**Hand-over after the customer visit: tea cart**

The customer furnishes country-house hotels and private dining rooms. One person wheels tea from pantry to table, serves from the cart, then parks it in view. They want a traditional tea cart in polished wood, with a lift-off glass tray on top, a closed cabinet below it and a low open shelf. The cabinet must open out into a wide serving surface.

Volume is about 120 a year. This is a premium product: finish and repairability come before price, but the price is still watched.

**Where it goes**
- Closed, it passes a 600 mm pantry door and parks in an alcove 950 mm long.
- The tray stands within 50 mm of the height of a 750 mm dining table.
- Floors are parquet and rugs, with door sills 10 mm high. It must turn on the spot beside the table.

**What it holds**
- The cabinet takes pots 200 mm tall.
- Opened out, the serving surface is at least 700 mm across and 500 mm long, with no step above 1 mm for a cup to catch on.
- 5 kg may stand anywhere on the opened-out part, even at its edge, without tipping the empty cart.
- The tray carries 5 kg. The whole cart carries 20 kg.

**Handling**
- It weighs no more than 25 kg empty.
- With 20 kg spread evenly, one person gets it over the sills, lifting no more than 150 N at the handle.
- Folding the serving surface away takes no more than 10 N at its edge. The cabinet stays shut while the cart rolls.
- The tray must not slide about on the move, and must find its place without fuss when it is put back.
- Broken glass and worn wheels are replaced on site with hand tools.

Indoor use only, with spilt tea and daily wiping.

---

Loaded, the cart weighs up to 45 kg, and one person has to bring it over sills. The other hard case is 5 kg at the outer edge of a surface that folds away. I start with those two.

**Getting over the sill**

Four small casters would be simplest. To climb a step h, a wheel of radius R needs a push of √(2Rh − h²)/(R − h) times its load. On a 10 mm sill, a 78 mm wheel needs 0.90 of its load and a 368 mm wheel 0.34. So the front gets two 368 mm wheels, and two 78 mm casters go under the handle, where the user can lift them over.

The axle sits 202 mm ahead of the middle and the push bar 413 mm behind it. At 42 kg (22 kg of cart, 20 kg of load) with the weight near the middle, the lift is 412 N × 202/615 = 135 N. The axle is fixed and each wheel turns by itself, so the cart turns on the spot.

**A surface that folds away**

The legs leave room for a cabinet floor 354 mm wide. To reach 700 mm, each side must add at least 173 mm. A leaf that slides out from under the floor would lie a board's thickness low, 15 mm against the 1 mm allowed. Leaves that hang from the floor would leave the cabinet open. A side that falls outward is door and leaf in one, so I choose that. The cabinet's height makes each flap 238.5 mm deep, and the open surface is 833 × 592 mm. The opening under the top rails is 237 mm high, enough for the pots.

Each flap hangs on two brass butt hinges, whose pins stand 2 mm above the floor's face. It comes down flush with a 1 mm gap, but the 6.5 mm hinge knuckles stand 5.25 mm above the surface. So the hinges sit within 40 mm of the flap's ends, in the strips that the stays take. An elbow stay at the handle end holds it level. With 5 kg at the edge, the flap's own 1.4 kg included, the moment is 50 N × 239 mm + 14 N × 119 mm = 13.6 Nm. The stay's line passes 85 mm from the hinge, so it pulls with 160 N. Its links are brass, 10 × 2 mm. The elbow stops 6° short of straight against a rivet, so it always folds the same way. The anchor on the flap is placed so that the line of pull meets its plate between the two screws.

A second stay would steady the far corner, but it would cost more and put a link across the other end of the opening too. The model has one, and the flap twists. But guests will lean on it beside hot tea, so each flap must get a second stay at its front end, damped on the way down only so that folding stays light. Its reach, drag and fixings must still be worked out, and it has to be tested with 150 N on either corner, the cart held down so that it cannot tip.

Shut, the flap rests against a lip on the top rail. A sprung ball in its side edge snaps into a brass strike let into the leg. The strike's hole sits 0.8 mm further in than the ball, so the ball draws the flap against its stop.

**A cabinet without long walls**

With both flaps down, only the corners stop the cabinet from racking. The end panels are 15 mm veneered plywood, tongued into the legs and housing the floor. The top is glued to the panels, the rails and a 25 mm cleat at each end. A 100 N push over the 261 mm bay, shared by four joints, gives 6.5 Nm each. A cleat 339 mm long and 25 mm high takes that at about 0.2 MPa. At the floor only the 7 mm tongue takes it, at 6 × 6500/(339 × 7²) = 2.3 MPa.

The legs are mahogany, 30 mm square, with a turned baluster between shelf and cabinet that necks to 16 mm. The same push gives each leg 25 N. At the lower neck, 59 mm from the middle of the free length, that is 25 × 59/402 = 3.7 MPa.

The front legs end just under the shelf. Their load runs back through the shelf and its two rails to a bar that holds the axle. The rear legs go down to the casters, and an apron and two scroll brackets deepen their joints.

**Wheels and casters**

Each large wheel has a turned hub, eight spokes and eight felloes. Short felloes keep the grain long round the rim, and half laps give their joints glue area. The axle is 10 mm steel with 9.35 mm journals in 9.5 mm brass bushes, which leaves 0.15 mm of play. With the casters lifted, about 140 N a wheel, 23.5 mm out from the bar, bends it to 140 × 23.5/80 = 41 MPa. A clip holds the wheel under a domed cap that an O-ring retains, so everything comes off without disturbing glue.

The casters trail by 28 mm. Their steel stems turn in brass sockets bonded into the legs. A sprung ring keeps them in when the cart is lifted, yet lets them be pulled out. Tyres are rubber cord, stretched into grooves and cemented.

**The tray**

The frame is mitred mahogany, 720 × 470 mm. The 4 mm toughened pane lies on a plywood backing, with 1.5 mm of room all round and 7.5 mm under the frame's lip. A raised rim on the cart would locate the tray, but would spoil the plain top when the tray is away. So the top's edge has a 10 mm cove, and eight bevelled blocks under the tray drop 9 mm into it. They find their way home from 8 mm aside and then leave about 1.5 mm of movement each way.

The handle arms leave the legs below the tray's overhang, then rise behind it. Lifting with 150 N puts 75 N × 85 mm = 6.4 Nm on each arm. The lower 8 mm dowel, 54 mm below the arm's top edge, then pulls with about 118 N if the arm's glued face gives no help.

**Making it**

At 120 a year nothing should need hard tooling. Boards, rails and felloes are routed, so inside corners keep a cutter's radius and stopped grooves have round ends. Legs, spokes, hubs, knobs and the bar are turned with the grain along the axis. Stay links, anchors and strikes are laser-cut brass; stay rivets, axle, stems and bushes are turned from bar. Only the tray handles are investment cast. Hinges, catches, glass, tyre cord, clips, dowels, edge banding, load marks and screws are bought. Show edges of plywood are banded or lipped, and the wood is varnished with its glue faces bare.

The two ends are glued up first. Shelf, floor and top rails go between them, then the top, mouldings and handle. The axle, wheels and casters follow, then strikes, flaps and stays, and the tray last.

**Check against the brief**

Three needs that I set myself are missed, and all hold up the model's release for people's safety: the flaps' damped second stays, the casters' foot brakes and a stance that leaning cannot tip.

- Door and alcove: met, 514 mm over the hub caps against 600 and 822 mm from tyre to handle against 950.
- Tray height: met, 740 mm against 700 to 800.
- Turning on the spot: met, as the large wheels turn separately and the casters swivel.
- Pots: met, 237 mm against 200. The stay takes a strip about 40 mm wide at the handle end, and the second will take as much at the front.
- Serving surface: size met, 833 × 592 mm. The hinge knuckles, about 5 mm proud, and the stay anchors would miss the 1 mm step, so they stand in the 40 mm strips at the ends. That leaves 592 − 2 × 40 = 512 mm clear if the damped stay is no wider than the plain one, which must still be checked. Round-headed knob screws would stand about 3 mm proud, so they are countersunk flush. The load marks make a step of 0.5 mm. Elsewhere it is nil on paper; hinge recesses and plywood thickness decide it, so it is to be tested.
- Tipping: met. At the worst corner 5 kg tips with 13 Nm, with the caster swung inward; the empty cart resists with about 41 Nm. Leaning is another matter: 150 N there tips with 38 Nm, and with the tray lifted off the cart resists with only about 32 Nm. The second stay does not cure that, so each flap has a brass mark for 5 kg and against leaning, near its outer edge, where it shows when the flap is open. A guest who ignores the mark can still tip the cart, so this stays open: the wheels and casters must stand further out from the body, by about 20 mm a side just to balance such a push. The door leaves 43 mm a side.
- Strength under 5 kg on flap and tray, and 20 kg in all: to be tested. I estimate about 85 N on the worst hinge screw.
- Mass: met as drawn, 22 kg against 25. The brakes, second stays and wider stance must fit in the 3 kg left.
- Sills: the lift is not yet shown. It comes to 135 N against 150, but only with the weight near the middle; the centre of mass must be worked out with brakes, second stays and wider stance included. The push on the front wheels is to be tested, because pushing high up loads them further.
- Folding away: about 7 N at the edge for the flap alone; to be tested with the damped stay, whose drag comes on top.
- Staying shut on the move: to be tested.
- Tray location: met, held to about 1.5 mm each way and self-finding from 8 mm aside.
- Repairs: met. The pane comes out after sixteen screws and cutting its foam tape; wheels and casters come off by hand or with pliers.
- Spilt tea and wiping: not shown. The varnish and glue must still be chosen for hot tea and damp cloths, then tried on a sample.
- Parquet and rugs: to be tested, with a tyre rubber chosen not to mark.
- Price: not costed; parts and hours must be added up before release.

The trade-offs are mine. The flaps are for crockery, not for leaning: 150 N on the corner far from the stay would put about 250 N on a hinge screw, two thirds more than I would allow for long. They fall undamped and need a guiding hand. I accept neither; the second stay must cure both. The rails rely on glued dowels. There is no brake, and a cart that rolls off while someone pours can scald: both casters need a foot brake, though its lever will show. How it sits on the wooden fork and grips the wheel, within reach of a foot however the caster swings, must still be worked out. The push bar is low, at 759 mm. Glass and backing alone weigh about 4 kg, so the tray is heavy before anything stands on it.

design.py (build123d, millimetres) builds the pieces and their assembly, and ends with product, the parts list, where each made piece names the folder of its shop programs. Its other words: bodies: what moves as one, the first standing still; joins: how the copies of a body hold; joints: a tree, each at 0 in the pose drawn; loose: taken away before the rest moves; flexible: thin and springy; stops: copies that meet at the end of a range; loops: pins that close a linkage; followers: pushed along until they touch; rolls: how it runs on the floor; order: each copy with the way it comes from, and how far; show: about six seconds of the product at work; set: formed after fitting; along: threaded on before the wire is fixed; carries: the load of its use; yearly: how many are made in a year; spec: the ratings, loads, sizes and flows of such a product. Part 1 of 2:

FILE: design.py
"""Mahogany tea trolley with two fall flaps and a lift-off glass tray. The handle is at the rear (+x); left is -y."""
from collections import namedtuple
from math import atan2, cos, degrees, dist, radians, tan

from build123d import *


# Body. Outlines and turnings are lists of corners: (x, y), or (x, y, radius) where rounded.
FRONT, REAR = LEFT, RIGHT = SIDES = (-1, 1)
BOARD = 15  # mahogany-faced plywood
EDGING = 1  # mahogany on the show edges of flaps, floor and shelf
FIT, GLUE = 0.2, 0.1  # play of tongues, and of round tenons and dowels
LEG, LEG_EDGE, LEG_X, LEG_Y = 30, 2, 313, 185
BAY_X, BAY_Y = LEG_X - LEG / 2, LEG_Y - LEG / 2
FOOT_Z = {FRONT: 200, REAR: 117}
SHELF_Z, FLOOR_Z, TOP_Z = 203, 427, 703  # undersides
QUIRK = 1.5  # radius in the vees between turned beads
BALUSTER = [(22, 238), (12, 241, QUIRK), (14, 244, 2), (14, 247, 2), (12, 249, QUIRK), (14, 251, 2), (14, 257, 6), (8, 261, 5),
            (8, 268, 4), (13.5, 271, 3.5), (13.5, 276, 3.5), (8.5, 278.5, QUIRK), (14.5, 298, 85), (8, 345, 150), (8, 361, 3),
            (13, 363.5, 3), (13, 368, 3), (9, 370, QUIRK), (16, 378, 11), (8.5, 394, 3), (14, 397, 3.5), (14, 401.5, 3),
            (12, 404.5, QUIRK), (22, 409)]
TOP_L, TOP_W, TOP_COVE = 690, 420, 10
LIPPING = 15  # solid, mitred round the top
CLEAT = 25  # glued into the corner between top and end panel, against racking
PANEL_X, PANEL_H = 307, 280  # inner face of end panels and apron
PANEL_Z = TOP_Z - PANEL_H / 2
TONGUE, TONGUE_L, TONGUE_STOP = 7, 6, 12  # on panels, floor and shelf
FLOOR_Y = 177
CORNER = 3.5  # routed inside corners
NOTCH = 0.5  # room at a board's edge, in a notch, groove or rebate
RAIL_Y, RAIL_T, RAIL_H = 184, 12, 21
RAIL_GROOVE, LEG_GROOVE = 550, PANEL_H - 2
LIP, LIP_R, LIP_Z = 10, 3, 17
SHELF_NOTCH = BAY_Y - 3 * NOTCH
SHELF_FRONT = [(-322, SHELF_NOTCH), (-322, 160, 15), (-340, 132, 40), (-327, 75, 110), (-345, 20, 110)]
APRON = [(BAY_Y, RAIL_H), (BAY_Y, -86), (156, -83, 12), (151, -69, CORNER), (136, -62, 25), (114, -19, 28), (50, -35, 60),
         (27, -42, 14), (14, -28, CORNER), (7, -38, 10)]
SCROLL = [(0, 0), (-127, 0), (-120, -22, 19), (-50, -22, 42), (-29, -64, 22), (-13, -68, CORNER), (-9, -78, 10), (0, -80)]
TOP_RAIL_Y, TOP_RAIL_W, TOP_RAIL_H = 171, 24, 18
TOP_SCREW_X, TOP_SCREW_Y = (-240, 0, 240), 186
DOWEL, DOWEL_L, DOWEL_IN = 6, 30, 12
TOP_DOWELS = [(y, TOP_Z - TOP_RAIL_H / 2) for y in (178, 189)]  # (y, z)
SHELF_DOWEL, RAIL_DOWEL = (177, SHELF_Z + BOARD / 2), (RAIL_Y + RAIL_T / 2, SHELF_Z + BOARD / 2)
SCROLL_DOWELS, APRON_DOWELS = (-12, -30), (-4, -26)  # below the shelf

# Panel trim
BEAD_W, BEAD_H, BEAD_R = 8, 6, 3
TRIM_X, TRIM_Y, TRIM_STEP = 132, 82, 40
BUTTON_X, BUTTON_Y = 121, 69
PEG, PEG_L = 8, 8
BUTTON = [(13.5, 0), (13.5, 6.5, 3), (3, 8, 30), (0, 8)]
BUTTON_RINGS, RING = [(4, 8.2), (8.5, 7.5)], 3  # centres and diameter of the round flutes

# Push handle, from the top of the leg's rear face
ARM = [(0, -2), (48, 3, 60), (78, 26, 24), (73, 46, 12), (63, 56, 13), (74, 78, 17), (100, 72, 22), (112, 33, 55),
       (88, -12, 70), (27, -50, 55), (17, -112, 17), (0, -117)]
ARM_Y, ARM_T = 175, 22
ARM_DOWEL, ARM_DOWEL_L, ARM_DOWEL_IN, ARM_DOWELS = 8, 40, 20, (-20, -56)
GRIP_X, GRIP_Z = 85, 56
GRIP_TENON, GRIP_TENON_L = 16, 14
GRIP = [(16, 3.5, 4), (11.5, 6, QUIRK), (20, 24, 55), (10, 100, 200), (10, 132, 3), (16, 135, 3.5), (16, 140, 3.5), (11.5, 142.5, QUIRK),
        (19.5, 155, 16), (12, 168, QUIRK), (16, 171, 3), (16, ARM_Y)]

# Flaps, from the hinge edge; open, they lie level with the floor
FLAP_GAP, FLAP_ROOM = 1, 2  # at the hinges, and to the legs and the top rail
FLAP_Y, DECK_Z = FLOOR_Y + FLAP_GAP, FLOOR_Z + BOARD
HINGE_X, HINGE_L, HINGE_W, HINGE_T = 272, 30, 20, 2  # near the ends, out of the way of cups
KNUCKLE, HINGE_PIN = 6.5, 3
HINGE_R = 1.5  # round corners for a routed recess
HINGE_Y, HINGE_Z = FLOOR_Y + FLAP_GAP / 2, DECK_Z + HINGE_T
FLAP_L, FLAP_W = 2 * (BAY_X - FLAP_ROOM), TOP_Z - TOP_RAIL_H - FLAP_ROOM - HINGE_Z - FLAP_GAP / 2
HINGE_HOLES = [(-10, 8.5), (0, 15.5), (10, 8.5)]
STOP_W, STOP_H = HINGE_Y + HINGE_T - TOP_RAIL_Y, 6  # the top rail's lip, which the flap shuts against
MARK_L, MARK_W, MARK_T, MARK_Y = 80, 14, 0.5, 203  # a label that rates the open flap
KNOB_Y = 222
KNOB = [(0, 0), (10, 0), (10, 2.5, 1.5), (6, 5, 3), (6, 10, 3), (14, 13, 4), (14, 20, 5.5), (5, 23, 15), (0, 23)]
CATCH_Y, CATCH_FLANGE, CATCH_FLANGE_T, BALL, BALL_OUT = 180, 13, 0.5, 8, 3.5
CATCH_D, CATCH_L, CATCH_HOLE = 9.5, 12, 9.3  # the barrel over its ribs
STRIKE_L, STRIKE_W, STRIKE_HOLE, STRIKE_SCREWS = 32, 12, 7, (-10, 10)  # let in flush
STRIKE_DRAW = 0.8  # set in, so that the ball draws the flap against its stop
STRIKE_Y, STRIKE_Z = HINGE_Y + HINGE_T + BOARD / 2 - STRIKE_DRAW, HINGE_Z + FLAP_GAP / 2 + CATCH_Y
STRIKE_LIP, STRIKE_RAMP, STRIKE_LAND = LEG_Y + LEG / 2 - STRIKE_Y, 15, 0.3  # slopes to the leg's corner: the ball meets only brass

# Elbow stays
SHEET, BEND_R, LINK_W, END_PLAY = 2, 2, 10, 0.2
ANCHOR_L, ANCHOR_W, ANCHOR_H, EAR_R = 30, 22, 10, 5.5
ANCHOR_PLATE = [(0, ANCHOR_L / 2), (-15, ANCHOR_L / 2, 5), (-ANCHOR_W, 6, 5)]
ANCHOR_HOLES = [(-10, -8), (-10, 8)]
EAR_Y, EAR_H = EAR_R - ANCHOR_L / 2, ANCHOR_H + EAR_R  # the pivot stands at the inner end, so that the pull runs between the screws
EAR = [(-ANCHOR_L / 2, 0), (-ANCHOR_L / 2, EAR_H, 5), (-6, EAR_H, 5), (ANCHOR_L / 2, 8, 2), (ANCHOR_L / 2, 0)]
PLATE_HOLES = [(30, 0), (50, 0)]  # from the upper pivot
BLOCK_L, BLOCK_W, BLOCK_T, BLOCK_X = 60, 22, 15, 35  # packs the upper plate out from the panel
RIVET, RIVET_SHOULDER, RIVET_HEAD, RIVET_TAIL, RIVET_HEAD_H = 3, 4, 6, 4.5, 1.2
RIVET_HOLE, PIVOT_HOLE, STAY_HOLE, ANCHOR_HOLE = 3.2, 4.3, 3.8, 4.4
STAY_FOOT = (295, DECK_Z + ANCHOR_H)  # (y, z)
STAY_TOP = (155, 580)
KNEE_ANGLE = 6
KNEE_STOP = (18, -(LINK_W + RIVET_SHOULDER) / 2)  # a rivet that the upper link comes against
STAY_SLOPE = degrees(atan2(STAY_TOP[1] - STAY_FOOT[1], STAY_FOOT[0] - STAY_TOP[0]))
LINK_L = dist(STAY_FOOT, STAY_TOP) / 2 / cos(radians(KNEE_ANGLE / 2))
LAYER = SHEET + END_PLAY
STAY_X = PANEL_X - BLOCK_T - 2 * LAYER - SHEET / 2  # middle of the lower link
ANCHOR_X = STAY_X + SHEET / 2 + LAYER  # the link lies inside the ear, over the plate and close to its screws

# Tray
TRAY_L, TRAY_W, FRAME_W, FRAME_H, FRAME_EDGE = 720, 470, 34, 20, 3
FRAME_FLAT, OVOLO, OVOLO_STEP, COVE_R, COVE = 27, 5, 2, 10, 1.5
BACKING_T, BACKING_IN, PANE_T, PANE_IN, PANE_ROOM = 6, 5, 4, 25, 1.5  # rebates from the outer edge
SEAL_IN, SEAL_W, SEAL_T, SEAL_GAP = 27, 6, 3, 2  # foam tape between the pane and the frame's lip, squeezed by a third
REBATE_H = BACKING_T + PANE_T + SEAL_GAP
SCREW_IN, SIDE_SCREWS, END_SCREWS = 14, (-285, -95, 95, 285), (-150, 150)
MITRE_DOWEL_IN, MITRE_DOWEL_Z, MITRE_DOWEL_L = 20, 13, 25
PAD_D, PAD_T, PAD_X, PAD_Y = 20, 2, 315, 180
GUIDE_L, GUIDE_W, GUIDE_H, GUIDE_BEVEL = 60, 10, 11, 6  # blocks that lead the tray into the top's cove and keep it there
GUIDE_X, GUIDE_Y, GUIDE_SUNK, GUIDE_ROOM = 190, 96, 2, 2
TRAY_Z = TOP_Z + BOARD + PAD_T
LOOP_FEET, LOOP_SPAN, LOOP_H, LOOP_LEAN, LOOP_ARCH = 84, 76, 24, 11, 3
LOOP_D, LOOP_KNEE, LOOP_FOOT = 5, 5.6, [(0, 0), (5.5, 0), (7, 4, 5), (4.2, 9), (0, 9)]
LOOP_THREAD, LOOP_TAPPED, LOOP_HOLE, LOOP_HEAD, LOOP_SUNK = 4, 7.2, 4.5, 9, 1  # for ISO 10642 M4

# Wheels and axle
WHEEL_D, WHEEL_X, WHEEL_Y, CORD = 368, -202, 223, 12.7
AXLE_Z = WHEEL_D / 2
SPOKES, SPOKE_POSE = 8, 9
RIM_IN, RIM_OUT, RIM_T, RIM_IN_R, RIM_OUT_R, RIM_GROOVE = 151, 178, 22, 6, 4, 12
LAP = 4  # degrees to each side of a felloe's joint
HUB_R, HUB_IN, HUB_OUT = 25, -20, 18
HUB = [(22, HUB_IN), (22, -14, QUIRK), (HUB_R, -11, 5), (HUB_R, 11, 5), (22, 14, QUIRK), (22, HUB_OUT)]
SPOKE = [(6, HUB_R), (6, 32, 30), (8, 52, 70), (6.5, 85, 200), (5, RIM_IN - GLUE)]
HUB_TENON, HUB_TENON_L, RIM_TENON, RIM_TENON_L = 10, 10, 8, 12  # the spoke's ends
CAP = [(21, 0), (21, 10, 9), (9, 16, 28), (0, 16)]
CAP_BORE, CAP_MOUTH, CAP_PLAY, CAP_SPIGOT_L, CAP_HOLLOW, CAP_HOLLOW_L = 33.5, 35, 0.3, 7.5, 22, 17
CAP_RING, CAP_CORD, CAP_ROOT, CAP_GROOVE = 30, 2, 30.2, (-2, -4.5)  # an O-ring holds the cap, which pulls off by hand
AXLE_D, JOURNAL, BORE = 10, 9.35, 9.5
BUSH_D, BUSH_L, BUSH_MOUTH, FLANGE_D, FLANGE_T = 15, 40, 11, 20, 1.5  # longer than the hub, so that the clip stands clear
LEAD_IN = 30  # degrees, at the mouths that a ring passes
KEY_W, KEY_DEPTH, BUSH_KEYS, STEM_KEYS = 2, 0.5, (8, 20), (-22, -12)  # grooves that key the epoxy
WASHER_T, SIDE_PLAY = 2, 1.2  # ISO 7089 M10 thrust washers
CLIP_D, CLIP_T, CLIP_GROOVE, CLIP_END = 7, 0.9, 0.95, 3.5  # DIN 6799 size 7
CLIP_Y = WHEEL_Y + HUB_IN + BUSH_L + SIDE_PLAY + WASHER_T
BAR, BAR_Y = 30, WHEEL_Y + HUB_IN - FLANGE_T - WASHER_T
BAR_ROOF, AXLE_SCREWS = SHELF_Z - AXLE_Z - AXLE_D / 2, (-140, 0, 140)

# Casters, from the floor under the stem
CASTER_D, CASTER_T, CASTER_CORD, CASTER_RIM, CASTER_EDGE = 78, 18, 9.5, 35.5, 3
CASTER_GROOVE, CASTER_GROOVE_DEPTH = 9, 5.5  # grips 3/8 inch tyre cord
TRAIL, PIN_HEAD, PIN_HEAD_H, PIN_SLOT = 28, 9, 2, 1
CASTER_PIN, PIN_L, PIN_THREAD, PIN_TAPPED, PIN_SCREW_L = 5, 38, 4, 12, 10  # a binding post and its M4 screw
SLEEVE = 10  # the wheel runs on it, and it holds the cheeks apart when the pin is screwed tight
CASTER_POSE = {LEFT: 139, RIGHT: 164}
STEM_D, STEM_IN, COLLAR_T = 12, 32, 2  # the stem is bonded into the fork up to its collar
FORK_Z = FOOT_Z[REAR] - FLANGE_T - COLLAR_T
FORK = [(-16, FORK_Z), (-20, 82, 60), (2, 44, 60), (31, 25, 11), (43, 43, 10), (20, 62, 25), (19, 98, 30), (13, FORK_Z)]
FORK_W, FORK_SLOT, FORK_SLOT_Z, FORK_SHOULDER, FORK_EDGE = 40, 20, 81, 10, 3
SNAP_D, SNAP_WIRE, SNAP_GAP, SNAP_ROOT = 10.1, 0.8, 40, 7.7  # the grip ring of a 3/8 inch caster stem springs out above the bush
SNAP_Z = COLLAR_T + FLANGE_T + BUSH_L - SNAP_WIRE / 2

# Screws as (diameter, length)
HINGE_SCREW, ANCHOR_SCREW, KNOB_SCREW = (3, 12), (4.2, 13), (3.5, 30)
PLATE_SCREW, BACKING_SCREW, TOP_SCREW, AXLE_SCREW = (3.5, 25), (3, 16), (3.5, 30), (3.5, 35)

X, Y, Z = Vector(1, 0, 0), Vector(0, 1, 0), Vector(0, 0, 1)
STANDING = (Align.CENTER, Align.CENTER, Align.MIN)
Bore = namedtuple("Bore", "at along d depth countersink", defaults=[0])


def outline(corners):
    with BuildSketch() as sketch:
        with BuildLine():
            FilletPolyline([c[:2] for c in corners], radius=[c[2] if c[2:] else 0 for c in corners], close=True)
        make_face()
    return sketch.sketch


def flipped(corners, x=1, y=1):
    """The other half of a symmetric outline."""
    return [(x * c[0], y * c[1], *c[2:]) for c in reversed(corners)]


def pilot(at, along, screw, above):
    """For a screw that has passed through so much above; its tip stays off the floor."""
    return Bore(at, along, round(0.7 * screw[0], 1), screw[1] - above + 0.5)


def countersunk(at, along, screw, depth):
    return Bore(at, along, screw[0] + 0.4, depth, 2 * screw[0])


def dowel_hole(at, along, depth=DOWEL_L - DOWEL_IN, d=DOWEL):
    return Bore(at, along, d + GLUE, depth + 1)


def drill(bores):
    for b in bores:
        with Locations(Plane(b.at, z_dir=b.along)):
            Cylinder(b.d / 2, b.depth, align=STANDING, mode=Mode.SUBTRACT)
            if b.countersink:
                Cone(b.countersink / 2, 0, b.countersink / 2, align=STANDING, mode=Mode.SUBTRACT)


def mitre(length):
    """Cuts both ends of a moulding along X, whose outer edge is at y = 0."""
    for s in SIDES:
        split(bisect_by=Plane((s * length / 2, 0, 0), z_dir=(-s, -1, 0)))


def turning(corners, bores=()):
    """A round piece about Z, from its (radius, z) corners."""
    with BuildPart() as piece:
        with BuildSketch(Plane.XZ):
            add(outline(corners))
        revolve(axis=Axis.Z)
        drill(bores)
    return piece.part


# ---- Body
def leg_dowels(end):
    return [*TOP_DOWELS, SHELF_DOWEL, RAIL_DOWEL] + [(RAIL_DOWEL[0], SHELF_Z + z) for z in SCROLL_DOWELS if end == REAR]


def strike_plane(side):
    """On the leg's face, with Y along the lip."""
    return Plane((side * LEG / 2, side * (STRIKE_Y - LEG_Y), STRIKE_Z), -Z, X * side)


def strike_outline(play=0):
    with BuildSketch() as sketch:
        SlotOverall(STRIKE_L + play, STRIKE_W + play)
        Rectangle(STRIKE_W + play, STRIKE_LIP + play, align=(Align.CENTER, Align.MIN))
    return sketch.sketch


def leg_bores(end, side):
    face = -end * LEG / 2
    bores = [dowel_hole((face, side * (y - LEG_Y), z), X * end, DOWEL_IN) for y, z in leg_dowels(end)]
    if end != side:
        bores += [pilot(strike_plane(side).from_local_coords((u, 0, -SHEET)), X * end, HINGE_SCREW, SHEET) for u in STRIKE_SCREWS]
    if end == REAR:
        bores += [dowel_hole((PANEL_X + BOARD / 2 - LEG_X, -side * LEG / 2, SHELF_Z + z), Y * side, DOWEL_IN) for z in APRON_DOWELS]
        bores += [dowel_hole((LEG / 2, side * (ARM_Y + ARM_T / 2 - LEG_Y), TOP_Z + z), -X, ARM_DOWEL_IN, ARM_DOWEL) for z in ARM_DOWELS]
        bores += [Bore((0, 0, FOOT_Z[REAR]), Z, BUSH_D, BUSH_L + CLIP_END + 1.5)]
    return bores


def leg(end, side):
    with BuildPart() as piece:
        with BuildSketch(Plane.XY.offset(FOOT_Z[end])):
            RectangleRounded(LEG, LEG, LEG_EDGE)
        extrude(amount=TOP_Z - FOOT_Z[end])
        with BuildSketch(Plane.XZ):
            add(outline(BALUSTER))
        revolve(axis=Axis.Z, mode=Mode.SUBTRACT)
        with BuildSketch(Plane.XZ.offset(side * LEG / 2)):  # groove for the end panel
            with Locations((end * (PANEL_X + BOARD - TONGUE / 2 - LEG_X), TOP_Z)):
                SlotOverall(2 * LEG_GROOVE, TONGUE + FIT, rotation=90)
        extrude(amount=-side * (TONGUE_L + NOTCH), mode=Mode.SUBTRACT)
        if end != side:
            with BuildSketch(strike_plane(side)):
                add(strike_outline(FIT))
            extrude(amount=-SHEET, mode=Mode.SUBTRACT)
        drill(leg_bores(end, side))
    return piece.part


def make_left_front_leg():
    return leg(FRONT, LEFT)


def make_right_front_leg():
    return leg(FRONT, RIGHT)


def make_left_rear_leg():
    return leg(REAR, LEFT)


def make_right_rear_leg():
    return leg(REAR, RIGHT)


def stay_block_place(side):
    """On the rear panel's inner face, in line with the stay."""
    return Pos(0, side * STAY_TOP[0], STAY_TOP[1] - PANEL_Z) * Rot(-side * STAY_SLOPE, 0, 0) * Plane((0, 0, 0), Y * -side, -X).location


def panel_bores(end):
    bores = [Bore((BOARD, a * BUTTON_X, b * BUTTON_Y), -X, PEG, PEG_L + 0.5) for a in SIDES for b in SIDES]
    if end == REAR:
        bores += [pilot((stay_block_place(s) * Pos(h)).position, X, PLATE_SCREW, SHEET + BLOCK_T) for s in SIDES for h in PLATE_HOLES]
    return bores


def panel(end):
    low, tip = -PANEL_H / 2, BAY_Y + TONGUE_L
    edge = [(BAY_Y, low), (BAY_Y, low + TONGUE_STOP, CORNER), (tip, low + TONGUE_STOP), (tip, -low)]
    with BuildPart() as piece:
        with BuildSketch(Plane.YZ):
            add(outline(edge + flipped(edge, x=-1)))
        extrude(amount=BOARD)
        with BuildSketch(Plane.YZ), GridLocations(2 * BAY_Y + TONGUE_L, 0, 2, 1):
            Rectangle(TONGUE_L, PANEL_H)
        extrude(amount=BOARD - TONGUE, mode=Mode.SUBTRACT)
        with BuildSketch(Plane.YZ), Locations((0, DECK_Z - TONGUE / 2 - PANEL_Z)):  # housing for the floor
            Rectangle(2 * BAY_Y, TONGUE + FIT)
        extrude(amount=TONGUE_L + NOTCH, mode=Mode.SUBTRACT)
        drill(panel_bores(end))
    return piece.part


def make_front_panel():
    return panel(FRONT)


def make_rear_panel():
    return panel(REAR)


def hinge_bores(y, way):
    """Pilot holes of two leaves that run this way from the hinge line y."""
    return [pilot((s * HINGE_X + u, y + way * v, BOARD - HINGE_T), -Z, HINGE_SCREW, HINGE_T) for s in SIDES for u, v in HINGE_HOLES]


def hinge_recesses(*lines):
    with BuildSketch(Plane.XY.offset(BOARD)) as sketch, Locations([(s * HINGE_X, y) for s in SIDES for y in lines]):
        RectangleRounded(HINGE_L + 2 * FIT, 2 * (HINGE_W + FIT), HINGE_R + FIT)
    extrude(sketch.sketch, amount=-HINGE_T, mode=Mode.SUBTRACT)


FLOOR_BORES = hinge_bores(-HINGE_Y, 1) + hinge_bores(HINGE_Y, -1)


def make_floor():
    corner = [(PANEL_X + TONGUE_L, BAY_Y - NOTCH), (BAY_X - NOTCH, BAY_Y - NOTCH, CORNER), (BAY_X - NOTCH, FLOOR_Y - EDGING)]
    half = corner + flipped(corner, x=-1)
    with BuildPart() as piece:
        with BuildSketch():
            add(outline(half + flipped(half, y=-1)))
        extrude(amount=BOARD)
        with GridLocations(2 * PANEL_X + TONGUE_L, 0, 2, 1):
            Box(TONGUE_L, 2 * BAY_Y, BOARD - TONGUE, align=STANDING, mode=Mode.SUBTRACT)
        hinge_recesses(-HINGE_Y, HINGE_Y)
        drill(FLOOR_BORES)
    return piece.part


def end_bores(*places):
    """Dowel holes at (y, z) in both ends of what spans between the front and rear legs."""
    return [dowel_hole((e * BAY_X, y, z), X * -e) for e in SIDES for y, z in places]


SHELF_BORES = end_bores(*[(s * SHELF_DOWEL[0], BOARD / 2) for s in SIDES])
SHELF_BORES += [pilot((WHEEL_X, y, 0), Z, AXLE_SCREW, BAR_ROOF + AXLE_D) for y in AXLE_SCREWS]

def make_shelf():
    x, y, notch = RAIL_GROOVE / 2 - TONGUE_STOP, RAIL_Y + TONGUE_L, SHELF_NOTCH
    half = [(PANEL_X + TONGUE_L, notch), (BAY_X, notch, CORNER), (BAY_X, RAIL_Y), (x, RAIL_Y, CORNER), (x, y), (-x, y),
            (-x, RAIL_Y, CORNER), (-BAY_X, RAIL_Y), (-BAY_X, notch, CORNER), *SHELF_FRONT]
    with BuildPart() as piece:
        with BuildSketch():
            add(outline(half + flipped(half, y=-1)))
        extrude(amount=BOARD)
        with BuildSketch():  # rebates under the three tongues
            with GridLocations(0, 2 * RAIL_Y + TONGUE_L, 1, 2):
                Rectangle(RAIL_GROOVE, TONGUE_L)
            with Locations((PANEL_X + TONGUE_L / 2, 0)):
                Rectangle(TONGUE_L, 2 * BAY_Y)
        extrude(amount=BOARD - TONGUE, mode=Mode.SUBTRACT)
        drill(SHELF_BORES)
    return piece.part


def lipped(thickness, bottom):
    """Section of a lower rail, with the shelf's lip on top."""
    return outline([(0, bottom), (thickness, bottom), (thickness, LIP_Z), (LIP, LIP_Z), (LIP, RAIL_H, LIP_R), (0, RAIL_H, LIP_R)])


RAIL_BORES = end_bores((RAIL_T / 2, BOARD / 2))

def make_shelf_rail():
    with BuildPart() as piece:
        with BuildSketch(Plane.YZ):
            add(lipped(RAIL_T, 0))
        extrude(amount=BAY_X, both=True)
        with BuildSketch(Plane.XZ), Locations((0, BOARD - TONGUE / 2)):
            SlotOverall(RAIL_GROOVE, TONGUE + FIT)
        extrude(amount=-TONGUE_L - NOTCH, mode=Mode.SUBTRACT)
        drill(RAIL_BORES)
    return piece.part


APRON_BORES = [dowel_hole((BOARD / 2, s * BAY_Y, z), Y * -s) for s in SIDES for z in APRON_DOWELS]


def make_apron():
    with BuildPart() as piece:
        with BuildSketch(Plane.XZ):
            add(lipped(BOARD, APRON[1][1]))
        extrude(amount=BAY_Y, both=True)
        with BuildSketch(Plane.YZ):
            add(outline(APRON + flipped(APRON, x=-1)))
        extrude(amount=BOARD, mode=Mode.INTERSECT)
        with BuildSketch(Plane.YZ), Locations((0, BOARD - TONGUE / 2)):
            Rectangle(2 * BAY_Y, TONGUE + FIT)
        extrude(amount=TONGUE_L + NOTCH, mode=Mode.SUBTRACT)
        drill(APRON_BORES)
    return piece.part


SCROLL_BORES = [dowel_hole((0, 0, z), -X) for z in SCROLL_DOWELS]


def make_scroll_bracket():
    with BuildPart() as piece:
        with BuildSketch(Plane.XZ):
            add(outline(SCROLL))
        extrude(amount=RAIL_T / 2, both=True)
        drill(SCROLL_BORES)
    return piece.part


TOP_RAIL_BORES = end_bores(*[(y - TOP_RAIL_Y, z - TOP_Z) for y, z in TOP_DOWELS])
TOP_RAIL_BORES += [countersunk((x, TOP_SCREW_Y - TOP_RAIL_Y, -TOP_RAIL_H), Z, TOP_SCREW, TOP_RAIL_H) for x in TOP_SCREW_X]


def make_top_rail():
    low = -TOP_RAIL_H - STOP_H
    with BuildPart() as piece:
        with BuildSketch(Plane.YZ):
            add(outline([(0, 0), (0, low), (STOP_W, low), (STOP_W, -TOP_RAIL_H), (TOP_RAIL_W, -TOP_RAIL_H), (TOP_RAIL_W, 0)]))
        extrude(amount=BAY_X, both=True)
        drill(TOP_RAIL_BORES)
    return piece.part


TOP_BORES = [pilot((x, s * TOP_SCREW_Y, 0), Z, TOP_SCREW, TOP_RAIL_H) for s in SIDES for x in TOP_SCREW_X]


def make_top():
    with BuildPart() as piece:
        Box(TOP_L - 2 * LIPPING, TOP_W - 2 * LIPPING, BOARD, align=STANDING)
        drill(TOP_BORES)
    return piece.part


def lipping(length):
    with BuildPart() as piece:
        with BuildSketch(Plane.YZ):
            Rectangle(LIPPING, BOARD, align=Align.MIN)
            with Locations((0, BOARD)):
                Circle(TOP_COVE, mode=Mode.SUBTRACT)
        extrude(amount=length / 2, both=True)
        mitre(length)
    return piece.part


def make_side_lipping():
    return lipping(TOP_L)


def make_end_lipping():
    return lipping(TOP_W)


def make_top_cleat():
    with BuildPart() as piece:
        Box(CLEAT, 2 * (BAY_Y - NOTCH), CLEAT, align=(Align.MAX, Align.CENTER, Align.MAX))
    return piece.part


BEAD = [(-BEAD_W / 2, 0), (BEAD_W / 2, 0), (BEAD_W / 2, BEAD_H, BEAD_R), (-BEAD_W / 2, BEAD_H, BEAD_R)]
LONG_BEAD, SIDE_BEAD = (2 * (TRIM_X - TRIM_STEP), 1, -1), (2 * (TRIM_Y - TRIM_STEP), 1, -1)  # length, hands of the mitres
STEP_BEAD, RETURN_BEAD = (TRIM_STEP, 1, 1), (TRIM_STEP, -1, -1)


def bead(length, start, end):
    x, y = length / 2, BEAD_W / 2
    with BuildPart() as piece:
        with BuildSketch(Plane.YZ):
            add(outline(BEAD))
        extrude(amount=x + y, both=True)
        with BuildSketch():
            add(outline([(-x - start * y, -y), (x - end * y, -y), (x + end * y, y), (-x + start * y, y)]))
        extrude(amount=BEAD_H, mode=Mode.INTERSECT)
    return piece.part


def make_long_bead():
    return bead(*LONG_BEAD)


def make_side_bead():
    return bead(*SIDE_BEAD)


def make_step_bead():
    return bead(*STEP_BEAD)


def make_return_bead():
    return bead(*RETURN_BEAD)


def tenon(d, shoulder, tip):
    """Corners of a round tenon for a hole d, from its shoulder to the axis."""
    return [((d - GLUE) / 2, shoulder), ((d - GLUE) / 2, tip), (0, tip)]


def make_button():
    with BuildPart() as piece:
        add(turning(flipped(tenon(PEG, 0, -PEG_L)) + BUTTON))
        for r, z in BUTTON_RINGS:
            with Locations((0, 0, z)):
                Torus(r, RING / 2, mode=Mode.SUBTRACT)
    return piece.part


# ---- Push handle
ARM_BORES = [dowel_hole((0, 0, z), X, ARM_DOWEL_L - ARM_DOWEL_IN, ARM_DOWEL) for z in ARM_DOWELS]


def arm_socket(side):
    return Bore((GRIP_X, -side * ARM_T / 2, GRIP_Z), Y * side, GRIP_TENON, GRIP_TENON_L + 1)


def arm(side):
    with BuildPart() as piece:
        with BuildSketch(Plane.XZ):
            add(outline(ARM))
        extrude(amount=ARM_T / 2, both=True)
        fillet([e for e in piece.edges().filter_by(Plane.XZ) if e.center().X > 1], LEG_EDGE)
        drill(ARM_BORES + [arm_socket(side)])
    return piece.part


def make_left_arm():
    return arm(LEFT)


def make_right_arm():
    return arm(RIGHT)


def make_handle_bar():
    half = GRIP + tenon(GRIP_TENON, ARM_Y, ARM_Y + GRIP_TENON_L)
    return turning(flipped(half, y=-1) + half)


# ---- Flaps and stays
def flap_bores(side):
    bores = hinge_bores(-FLAP_GAP / 2, 1) + [countersunk((0, KNOB_Y, BOARD), -Z, KNOB_SCREW, BOARD)]
    bores += [pilot((side * (ANCHOR_X + u), STAY_FOOT[0] - EAR_Y - FLAP_Y + v, BOARD), -Z, ANCHOR_SCREW, SHEET) for u, v in ANCHOR_HOLES]
    return bores + [Bore((EDGING - FLAP_L / 2, CATCH_Y, BOARD / 2), X, CATCH_HOLE, CATCH_L)]


def flap(side):
    with BuildPart() as piece:
        with BuildSketch(), Locations((0, FLAP_W / 2)):
            Rectangle(FLAP_L - 2 * EDGING, FLAP_W - 2 * EDGING)
        extrude(amount=BOARD)
        hinge_recesses(-FLAP_GAP / 2)
        drill(flap_bores(side))
    return piece.part


def make_left_flap():
    return flap(LEFT)


def make_right_flap():
    return flap(RIGHT)


KNOB_BORES = [pilot((0, 0, 0), Z, KNOB_SCREW, BOARD)]


def make_knob():
    return turning(KNOB, KNOB_BORES)


STRIKE_BORES = [countersunk((u, 0, 0), -Z, HINGE_SCREW, SHEET) for u in STRIKE_SCREWS]


def make_strike():
    with BuildPart() as piece:
        with BuildSketch():
            add(strike_outline())
            Circle(STRIKE_HOLE / 2, mode=Mode.SUBTRACT)
        extrude(amount=-SHEET)
        split(bisect_by=Plane((0, STRIKE_LIP, STRIKE_LAND - SHEET)).rotated((-STRIKE_RAMP, 0, 0)), keep=Keep.BOTTOM)
        drill(STRIKE_BORES)
    return piece.part


def make_lower_link():
    """The knee is the origin, and the upper link leaves it along X."""
    foot = (X * -LINK_L).rotate(Axis.Z, -KNEE_ANGLE)
    with BuildPart() as piece:
        with BuildSketch():
            for end in (foot, Vector(KNEE_STOP)):
                SlotCenterPoint(end / 2, end, LINK_W)
            with Locations(foot):
                Circle(PIVOT_HOLE / 2, mode=Mode.SUBTRACT)
            with Locations((0, 0), KNEE_STOP):
                Circle(RIVET_HOLE / 2, mode=Mode.SUBTRACT)
        extrude(amount=SHEET / 2, both=True)
    return piece.part


def make_upper_link():
    with BuildPart() as piece:
        with BuildSketch():
            SlotCenterPoint((LINK_L / 2, 0), (LINK_L, 0), LINK_W)
            with Locations((0, 0), (LINK_L, 0)):
                Circle(PIVOT_HOLE / 2, mode=Mode.SUBTRACT)
        extrude(amount=SHEET / 2, both=True)
    return piece.part


def stay_anchor(side):
    bent = [(-ANCHOR_W, 0), (0, 0, BEND_R + SHEET), (0, EAR_H), (-SHEET, EAR_H), (-SHEET, SHEET, BEND_R), (-ANCHOR_W, SHEET)]
    with BuildPart() as piece:
        with BuildSketch(Plane.XZ):
            add(outline(bent))
        extrude(amount=ANCHOR_L / 2, both=True)
        for plane, corners in ((Plane.YZ, EAR), (Plane.XY, ANCHOR_PLATE + flipped(ANCHOR_PLATE, y=-1))):
            with BuildSketch(plane):
                add(outline(corners))
            extrude(amount=ANCHOR_L, both=True, mode=Mode.INTERSECT)
        drill([Bore((*h, 0), Z, ANCHOR_HOLE, SHEET) for h in ANCHOR_HOLES] + [Bore((0, EAR_Y, ANCHOR_H), -X, RIVET_HOLE, SHEET)])
        if side == LEFT:
            mirror(about=Plane.XZ, mode=Mode.REPLACE)
    return piece.part


def make_left_stay_anchor():
    return stay_anchor(LEFT)


def make_right_stay_anchor():
    return stay_anchor(RIGHT)


def make_stay_plate():
    end = Vector(PLATE_HOLES[-1])
    with BuildPart() as piece:
        with BuildSketch():
            SlotCenterPoint(end / 2, end, 2 * EAR_R)
            Circle(RIVET_HOLE / 2, mode=Mode.SUBTRACT)
            with Locations(PLATE_HOLES):
                Circle(STAY_HOLE / 2, mode=Mode.SUBTRACT)
        extrude(amount=SHEET)
    return piece.part


BLOCK_BORES = [pilot((*h, BLOCK_T), -Z, PLATE_SCREW, SHEET)._replace(depth=BLOCK_T) for h in PLATE_HOLES]


def make_stay_block():
    with BuildPart() as piece:
        with Locations((BLOCK_X, 0)):
            Box(BLOCK_L, BLOCK_W, BLOCK_T, align=STANDING)
        drill(BLOCK_BORES)
    return piece.part


def shoulder_rivet(tail):
    """The shoulder ends at z = 0; the tail lies below the sheet that it is set in."""
    neck = LAYER + END_PLAY
    return turning([(0, neck + RIVET_HEAD_H), (RIVET_HEAD / 2, neck + RIVET_HEAD_H), (RIVET_HEAD / 2, neck),
                    (RIVET_SHOULDER / 2, neck), (RIVET_SHOULDER / 2, 0), (RIVET / 2, 0), *tail])


def make_stay_rivet():
    low = -SHEET - RIVET_HEAD_H
    return shoulder_rivet([(RIVET / 2, -SHEET), (RIVET_TAIL / 2, -SHEET), (RIVET_TAIL / 2, low, 0.8), (0, low)])


# ---- Tray
def frame_bores(length, screws, handle=()):
    x = length / 2 - MITRE_DOWEL_IN
    bores = [dowel_hole((s * x, MITRE_DOWEL_IN, MITRE_DOWEL_Z), Vector(-s, -1).normalized(), MITRE_DOWEL_L / 2) for s in SIDES]
    bores += [pilot((x, SCREW_IN, BACKING_T), Z, BACKING_SCREW, BACKING_T) for x in screws]
    return bores + [Bore((x, SCREW_IN, BACKING_T), Z, LOOP_HOLE, FRAME_H - BACKING_T) for x in handle]


LOOP_SCREWS = (-LOOP_FEET / 2, LOOP_FEET / 2)
TRAY_SIDE_BORES, TRAY_END_BORES = frame_bores(TRAY_L, SIDE_SCREWS), frame_bores(TRAY_W, END_SCREWS, LOOP_SCREWS)


def moulding(length, bores):
    lip, step = REBATE_H, FRAME_H - OVOLO_STEP
    with BuildPart() as piece:
        with BuildSketch(Plane.YZ):
            add(outline([(0, 0, FRAME_EDGE), (BACKING_IN, 0), (BACKING_IN, BACKING_T), (PANE_IN, BACKING_T), (PANE_IN, lip), (FRAME_W, lip),
                         (FRAME_W, step, OVOLO), (FRAME_FLAT, step), (FRAME_FLAT, FRAME_H), (0, FRAME_H, FRAME_EDGE)]))
            with Locations((COVE - COVE_R, FRAME_H / 2)):
                Circle(COVE_R, mode=Mode.SUBTRACT)
        extrude(amount=length / 2, both=True)
        mitre(length)
        drill(bores)
    return piece.part


def make_tray_side():
    return moulding(TRAY_L, TRAY_SIDE_BORES)


def make_tray_end():
    return moulding(TRAY_W, TRAY_END_BORES)


LOOP_X = TRAY_L / 2 - SCREW_IN
BACKING_SCREWS = [(x, s * (TRAY_W / 2 - SCREW_IN)) for s in SIDES for x in SIDE_SCREWS] + [(s * LOOP_X, y) for s in SIDES for y in END_SCREWS]
BACKING_BORES = [countersunk((*p, 0), Z, BACKING_SCREW, BACKING_T) for p in BACKING_SCREWS]
BACKING_BORES += [Bore((s * LOOP_X, y, 0), Z, LOOP_HOLE, BACKING_T, LOOP_HEAD + 2 * LOOP_SUNK) for s in SIDES for y in LOOP_SCREWS]
GUIDE_IN = TOP_COVE - GUIDE_ROOM - GUIDE_W / 2
GUIDES = [Rot(0, 0, a) * place for a in (0, 180) for s in SIDES
          for place in (Pos(s * GUIDE_X, TOP_W / 2 - GUIDE_IN), Rot(0, 0, 90) * Pos(s * GUIDE_Y, TOP_L / 2 - GUIDE_IN))]


def make_tray_backing():
    with BuildPart() as piece:
        Box(TRAY_L - 2 * (BACKING_IN + NOTCH), TRAY_W - 2 * (BACKING_IN + NOTCH), BACKING_T, align=STANDING)
        with BuildSketch(), Locations(GUIDES):
            SlotCenterToCenter(GUIDE_L, GUIDE_W + FIT)
        extrude(amount=GUIDE_SUNK, mode=Mode.SUBTRACT)
        drill(BACKING_BORES)
    return piece.part


GUIDE = [(-GUIDE_W / 2, GUIDE_SUNK), (-GUIDE_W / 2, GUIDE_BEVEL - GUIDE_H), (GUIDE_BEVEL - GUIDE_W / 2, -GUIDE_H), (GUIDE_W / 2, -GUIDE_H),
         (GUIDE_W / 2, GUIDE_SUNK)]


def make_tray_block():
    with BuildPart() as piece:
        with BuildSketch(Plane.YZ):
            add(outline(GUIDE))
        extrude(amount=GUIDE_L / 2, both=True)
    return piece.part


def handle_casting():
    neck, neck_z = LOOP_FOOT[-2]
    knees = [Vector(LOOP_LEAN, s * LOOP_SPAN / 2, LOOP_H) for s in SIDES]
    with BuildPart() as piece:
        with BuildLine():
            bow = ThreePointArc(knees[0], (LOOP_LEAN, 0, LOOP_H + LOOP_ARCH), knees[1])
        with BuildSketch(Plane(bow @ 0, z_dir=bow % 0)):
            Circle(LOOP_D / 2)
        sweep()
        with Locations(knees):
            Sphere(LOOP_KNEE / 2)
        for y, knee in zip(LOOP_SCREWS, knees):
            for centre, r in (((0, y, neck_z), neck), (knee - Z, LOOP_D / 2)):
                with BuildSketch(Plane(centre)):
                    Circle(r)
            loft()
            add(Pos(0, y) * turning(LOOP_FOOT))
    return piece.part


def make_tray_handle():
    with BuildPart() as piece:
        add(handle_casting())
        drill([Bore((0, y, 0), Z, LOOP_THREAD, LOOP_TAPPED) for y in LOOP_SCREWS])
    return piece.part


# ---- Running gear
AXLE_BAR_BORES = [Bore((0, y, AXLE_D / 2), Z, AXLE_SCREW[0] + 0.5, BAR_ROOF) for y in AXLE_SCREWS]
AXLE_BORES = [countersunk((0, -AXLE_D / 2, z), Y, AXLE_SCREW, AXLE_D) for z in AXLE_SCREWS]


def make_axle_bar():
    """The origin lies on the axle, which bears on the roof of the groove."""
    with BuildPart() as piece:
        with BuildSketch(Plane.XZ):
            with Locations((0, SHELF_Z - AXLE_Z - BAR / 2)):
                RectangleRounded(BAR, BAR, LEG_EDGE)
            with Locations((0, (AXLE_D - BAR) / 2)):
                Rectangle(AXLE_D + FIT, BAR, mode=Mode.SUBTRACT)
        extrude(amount=BAR_Y, both=True)
        drill(AXLE_BAR_BORES)
    return piece.part


def journal(start, groove, root):
    """Corners of a journal that ends in a groove, for a DIN 6799 size 7 clip or a grip ring."""
    r, end = JOURNAL / 2, groove + CLIP_END
    return [(r, start), (r, groove), (root / 2, groove), (root / 2, groove + CLIP_GROOVE), (r, groove + CLIP_GROOVE),
            (r, end - 0.5), (r - 0.5, end), (0, end)]


def keyed(d, places):
    """Corners of the glue grooves in a shank for a hole d."""
    r = (d - GLUE) / 2
    return [corner for z in places for corner in ((r, z), (r - KEY_DEPTH, z), (r - KEY_DEPTH, z + KEY_W), (r, z + KEY_W))]


def lead_in(mouth, bore):
    return (mouth - bore) / 2 / tan(radians(LEAD_IN))


def make_axle():
    half = [(AXLE_D / 2, BAR_Y - 1), *journal(BAR_Y, CLIP_Y, CLIP_D)]
    return turning(flipped(half, y=-1) + half, AXLE_BORES)

def make_bush():
    """Bonded in with epoxy; the same bush lines the hubs and the caster sockets."""
    r, lead = (BUSH_D - GLUE) / 2, lead_in(BUSH_MOUTH, BORE)
    return turning([(BORE / 2, lead - FLANGE_T), (BUSH_MOUTH / 2, -FLANGE_T), (FLANGE_D / 2, -FLANGE_T), (FLANGE_D / 2, 0), (r, 0),
                    *keyed(BUSH_D, BUSH_KEYS), (r, BUSH_L - 0.3), (r - 0.3, BUSH_L), (BUSH_MOUTH / 2, BUSH_L), (BORE / 2, BUSH_L - lead)])


HUB_BORES = [Bore(p.position, -p.position.normalized(), HUB_TENON, HUB_TENON_L + FIT) for p in PolarLocations(HUB_R, SPOKES)]
CAP_SEAT = HUB_OUT - CAP_SPIGOT_L - NOTCH


def make_hub():
    return turning([(BUSH_D / 2, HUB_IN), *HUB, (CAP_MOUTH / 2, HUB_OUT), (CAP_BORE / 2, HUB_OUT - lead_in(CAP_MOUTH, CAP_BORE)),
                    (CAP_BORE / 2, CAP_SEAT), (BUSH_D / 2, CAP_SEAT)], HUB_BORES)

def make_hub_cap():
    r, (upper, lower) = (CAP_BORE - CAP_PLAY) / 2, CAP_GROOVE
    return turning([(0, -CAP_SPIGOT_L), (r, -CAP_SPIGOT_L), (r, lower), (CAP_ROOT / 2, lower), (CAP_ROOT / 2, upper), (r, upper), (r, 0), *CAP],
                   [Bore((0, 0, -CAP_SPIGOT_L), Z, CAP_HOLLOW, CAP_HOLLOW_L)])


def make_spoke():
    return turning(flipped(tenon(HUB_TENON, HUB_R, HUB_R - HUB_TENON_L)) + SPOKE + tenon(RIM_TENON, RIM_IN - GLUE, RIM_IN + RIM_TENON_L))


FELLOE_BORES = [Bore((RIM_IN - 0.5, 0, 0), X, RIM_TENON, RIM_TENON_L + 1)]


def make_felloe():
    """One to a spoke, half-lapped to its neighbours; the origin is the wheel's centre."""
    half = 180 / SPOKES + LAP
    face = [(RIM_OUT, RIM_T / 2, RIM_OUT_R), (RIM_IN, RIM_T / 2, RIM_IN_R)]
    with BuildPart() as piece:
        with BuildSketch(Plane.XZ.rotated((0, 0, -half))):
            add(outline(face + flipped(face, y=-1)))
            with Locations((RIM_OUT, 0)):
                Circle(RIM_GROOVE / 2, mode=Mode.SUBTRACT)  # grips half-inch tyre cord
        revolve(axis=Axis.Z, revolution_arc=2 * half)
        for s in SIDES:
            with Locations(Rot(0, 0, s * (half - 2 * LAP)) * Rot(90 - 90 * s, 0, 0)):
                Box(WHEEL_D, RIM_IN, RIM_T, align=Align.MIN, mode=Mode.SUBTRACT)
        drill(FELLOE_BORES)
    return piece.part


FORK_BORES = [Bore((0, 0, FORK_Z), -Z, STEM_D, FORK_Z - FORK_SLOT_Z + 3), Bore((TRAIL, -FORK_W / 2, CASTER_D / 2), Y, CASTER_PIN + 0.1, FORK_W)]


def make_caster_fork():
    with BuildPart() as piece:
        with BuildSketch(Plane.XZ):
            add(outline(FORK))
        extrude(amount=FORK_W / 2, both=True)
        fillet([e for e in piece.edges().filter_by(Plane.XZ) if e.center().Z < FORK_Z - 1], FORK_EDGE)
        with BuildSketch(Plane.YZ):
            RectangleRounded(FORK_W, 2 * FORK_Z, FORK_SHOULDER)
            SlotOverall(2 * FORK_SLOT_Z, FORK_SLOT, rotation=90, mode=Mode.SUBTRACT)
        extrude(amount=CASTER_D, both=True, mode=Mode.INTERSECT)
        drill(FORK_BORES)
    return piece.part


def make_caster_stem():
    r = (STEM_D - GLUE) / 2
    return turning([(0, -STEM_IN), (r - 0.5, -STEM_IN), (r, 0.5 - STEM_IN), *keyed(STEM_D, STEM_KEYS), (r, 0), (FLANGE_D / 2, 0),
                    (FLANGE_D / 2, COLLAR_T), *journal(COLLAR_T, SNAP_Z, SNAP_ROOT)])


def make_caster_sleeve():
    end = [((CASTER_PIN + 0.1) / 2, (FORK_SLOT - FIT) / 2), (SLEEVE / 2, (FORK_SLOT - FIT) / 2)]
    return turning(end + flipped(end, y=-1))


CASTER_WHEEL_BORES = [Bore((0, 0, CASTER_T / 2), -Z, SLEEVE + 0.5, CASTER_T)]


def caster_wheel_section():
    face = [(CASTER_RIM, CASTER_T / 2, CASTER_EDGE), (0, CASTER_T / 2)]
    with BuildSketch() as sketch:
        add(outline(face + flipped(face, y=-1)))
        with Locations((CASTER_RIM, 0)):
            SlotOverall(2 * CASTER_GROOVE_DEPTH, CASTER_GROOVE, mode=Mode.SUBTRACT)
    return sketch.sketch


def make_caster_wheel():
    with BuildPart() as piece:
        with BuildSketch(Plane.XZ):
            add(caster_wheel_section())
        revolve(axis=Axis.Z)
        drill(CASTER_WHEEL_BORES)
    return piece.part


# ---- Bought parts
def make_hinge_leaf(knuckles):
    """Half a five-knuckle butt hinge about X; the half with three knuckles carries the pin."""
    pitch = HINGE_L / 5
    with BuildPart() as piece:
        with BuildSketch(Plane.XY.offset(-HINGE_T)):
            half = [(HINGE_L / 2, KNUCKLE / 2 + 0.5), (HINGE_L / 2, HINGE_W, HINGE_R)]
            add(outline(half + flipped(half, x=-1)))
            with GridLocations(2 * pitch, 0, knuckles, 1):
                Rectangle(pitch - 0.1, KNUCKLE, align=(Align.CENTER, Align.MIN))
        extrude(amount=-HINGE_T)
        with GridLocations(2 * pitch, 0, knuckles, 1):
            Cylinder(KNUCKLE / 2, pitch - 0.1, rotation=(0, 90, 0))
        if knuckles == 3:
            Cylinder(HINGE_PIN / 2, HINGE_L, rotation=(0, 90, 0))
        else:
            drill([Bore((-HINGE_L / 2, 0, 0), X, HINGE_PIN + 0.1, HINGE_L)])
        drill([countersunk((*h, -HINGE_T), -Z, HINGE_SCREW, HINGE_T) for h in HINGE_HOLES])
    return piece.part


def make_catch_barrel():
    r, flange, top = CATCH_D / 2, CATCH_FLANGE / 2, CATCH_FLANGE_T  # ribs and spring are left off
    return turning([(0, -CATCH_L), (r, -CATCH_L), (r, 0), (flange, 0), (flange, top, 0.4), (0, top)], [Bore((0, 0, top), -Z, BALL + 0.1, BALL)])


def make_flap_edging():
    """Glued on, and trimmed to the faces, the hinge recesses and the catch's hole."""
    with BuildPart() as piece:  # four butted strips are drawn as one ring
        with BuildSketch(), Locations((0, FLAP_W / 2)):
            RectangleRounded(FLAP_L, FLAP_W, EDGING)
            Rectangle(FLAP_L - 2 * EDGING, FLAP_W - 2 * EDGING, mode=Mode.SUBTRACT)
        extrude(amount=BOARD)
        hinge_recesses(-FLAP_GAP / 2)
        drill([Bore((-FLAP_L / 2, CATCH_Y, BOARD / 2), X, CATCH_D, EDGING)])
    return piece.part


def make_floor_edging():
    with BuildPart() as piece:
        with Locations((0, FLOOR_Y - EDGING / 2)):
            Box(2 * (BAY_X - NOTCH), EDGING, BOARD, align=STANDING)
        hinge_recesses(HINGE_Y)
    return piece.part


def make_shelf_edging():
    with BuildPart() as piece:
        with BuildSketch():
            front = outline([(0, 0), *SHELF_FRONT, *flipped(SHELF_FRONT, y=-1)])
            offset(front, EDGING)
            add(front, mode=Mode.SUBTRACT)
            split(bisect_by=Plane.YZ.offset(SHELF_FRONT[0][0]), keep=Keep.BOTTOM)
        extrude(amount=BOARD)
    return piece.part


def make_pane_seal():
    with BuildPart() as piece:  # four butted strips are drawn as one ring
        with BuildSketch():
            for inset, mode in ((SEAL_IN, Mode.ADD), (SEAL_IN + SEAL_W, Mode.SUBTRACT)):
                Rectangle(TRAY_L - 2 * inset, TRAY_W - 2 * inset, mode=mode)
        extrude(amount=-SEAL_T)
    return piece.part


def make_wood_screw(d, length):
    return turning([(0, 0), (d, 0), (d / 2, -d / 2), (d / 2, 1.2 * d - length), (0.1, -length), (0, -length)])


def make_pan_screw(d, length):
    return turning([(0, 0.83 * d), (0.62 * d, 0.83 * d), (0.95 * d, 0.48 * d), (0.95 * d, 0), (d / 2, 0), (d / 2, 0.8 * d - length), (0.1 * d, -length), (0, -length)])


def make_handle_screw():
    return turning([(0, 0), (4.48, 0), (2, -2.48), (2, -24.6), (1.6, -25), (0, -25)])


def make_dowel(d, length, below):
    r, top = d / 2, length - below
    return turning([(0, -below), (r - 1, -below), (r, 1 - below), (r, top - 1), (r - 1, top), (0, top)])


def make_washer(bore, d, thickness):
    return turning([(bore / 2, 0), (d / 2, 0), (d / 2, thickness), (bore / 2, thickness)])


def make_clip():
    with BuildPart() as piece:
        add(make_washer(CLIP_D, 14, CLIP_T))
        Box(CLIP_D, 5.8, CLIP_T, align=(Align.MIN, Align.CENTER, Align.MIN), mode=Mode.SUBTRACT)
    return piece.part


def make_grip_ring():
    with BuildPart() as piece:
        with BuildSketch(Plane.XZ), Locations(((SNAP_D - SNAP_WIRE) / 2, SNAP_WIRE / 2)):
            Circle(SNAP_WIRE / 2)
        revolve(axis=Axis.Z, revolution_arc=360 - SNAP_GAP)
    return piece.part


def make_binding_screw(d, length, bores=()):
    with BuildPart() as piece:
        add(turning([(0, PIN_HEAD_H), (PIN_HEAD / 2, PIN_HEAD_H, 1.5), (PIN_HEAD / 2, 0), (d / 2, 0), (d / 2, -length), (0, -length)], bores))
        with Locations((0, 0, PIN_HEAD_H)):
            Box(PIN_HEAD, PIN_SLOT, PIN_HEAD_H, mode=Mode.SUBTRACT)
    return piece.part


def make_caster_pin():
    return make_binding_screw(CASTER_PIN, PIN_L, [Bore((0, 0, -PIN_L), Z, PIN_THREAD, PIN_TAPPED)])


# ---- Places
def facing(at, way):
    return Plane(at, z_dir=way).location


TURN = {1: Rot(0, 0, 0), -1: Rot(0, 0, 180)}  # what is drawn for the right side or the rear, turned to the other
PANELS = [TURN[e] * Pos(PANEL_X, 0, PANEL_Z) for e in SIDES]
TRIMS = [p * Plane.YZ.offset(BOARD).location * Rot(0, 0, a) for p in PANELS for a in (0, 180)]
FLAPS = [TURN[s] * Pos(0, FLAP_Y, FLOOR_Z) for s in SIDES]
HINGES = [TURN[s] * Pos(e * HINGE_X, HINGE_Y, HINGE_Z) for s in SIDES for e in SIDES]
CATCHES = [p * facing((-FLAP_L / 2, CATCH_Y, BOARD / 2), -X) for p in FLAPS]
STRIKES = [Pos(-s * LEG_X, s * LEG_Y) * strike_plane(s).location for s in SIDES]
ANCHORS = [Pos(ANCHOR_X, s * (STAY_FOOT[0] - EAR_Y), DECK_Z) for s in SIDES]
BLOCKS = [PANELS[1] * stay_block_place(s) for s in SIDES]
STAY_FEET, STAY_TOPS = ([Vector(STAY_X, s * y, z) for s in SIDES] for y, z in (STAY_FOOT, STAY_TOP))
KNEES = [Plane(foot, Y * -s, X * -s).location * Rot(0, 0, STAY_SLOPE - KNEE_ANGLE / 2) * Pos(LINK_L, 0) * Rot(0, 0, KNEE_ANGLE)
         for s, foot in zip(SIDES, STAY_FEET)]
RIVETS = [place for foot, knee, top in zip(STAY_FEET, KNEES, STAY_TOPS) for place in (
    facing(foot + X * (LAYER - SHEET / 2), -X), facing(knee.position + X * SHEET / 2, X),
    facing((knee * Pos(KNEE_STOP)).position + X * SHEET / 2, X), facing(top + X * (2 * LAYER - SHEET / 2), -X))]
TRAY = Pos(0, 0, TRAY_Z)
MITRES = [(-1, -1), (1, 1), (1, -1), (-1, 1)]
AXLE = Pos(WHEEL_X, 0, AXLE_Z)
WHEELS = [AXLE * Plane((0, s * WHEEL_Y, 0), X, Y * s).location * Rot(0, 0, SPOKE_POSE) for s in SIDES]
SECTORS = [w * p for w in WHEELS for p in PolarLocations(0, SPOKES)]
CASTERS = [Pos(LEG_X, s * LEG_Y) * Rot(0, 0, CASTER_POSE[s]) for s in SIDES]
ROLLERS = [c * Pos(TRAIL, 0, CASTER_D / 2) * Rot(90, 0, 0) for c in CASTERS]
DOWELS = [facing((e * BAY_X, s * y, z), X * -e) for e in SIDES for s in SIDES for y, z in leg_dowels(e)]
DOWELS += [facing((PANEL_X + BOARD / 2, s * BAY_Y, SHELF_Z + z), Y * -s) for s in SIDES for z in APRON_DOWELS]
ARMS = [Pos(LEG_X + LEG / 2, s * (ARM_Y + ARM_T / 2), TOP_Z) for s in SIDES]


def at(places, piece):
    return [place * piece for place in places]


if __name__ == "__main__":
    assembly = Compound(children=[
        Pos(-LEG_X, -LEG_Y) * make_left_front_leg(),  # Left front leg-1
        Pos(-LEG_X, LEG_Y) * make_right_front_leg(),  # Right front leg-1
        Pos(LEG_X, -LEG_Y) * make_left_rear_leg(),  # Left rear leg-1
        Pos(LEG_X, LEG_Y) * make_right_rear_leg(),  # Right rear leg-1
        PANELS[0] * make_front_panel(),  # Front panel-1
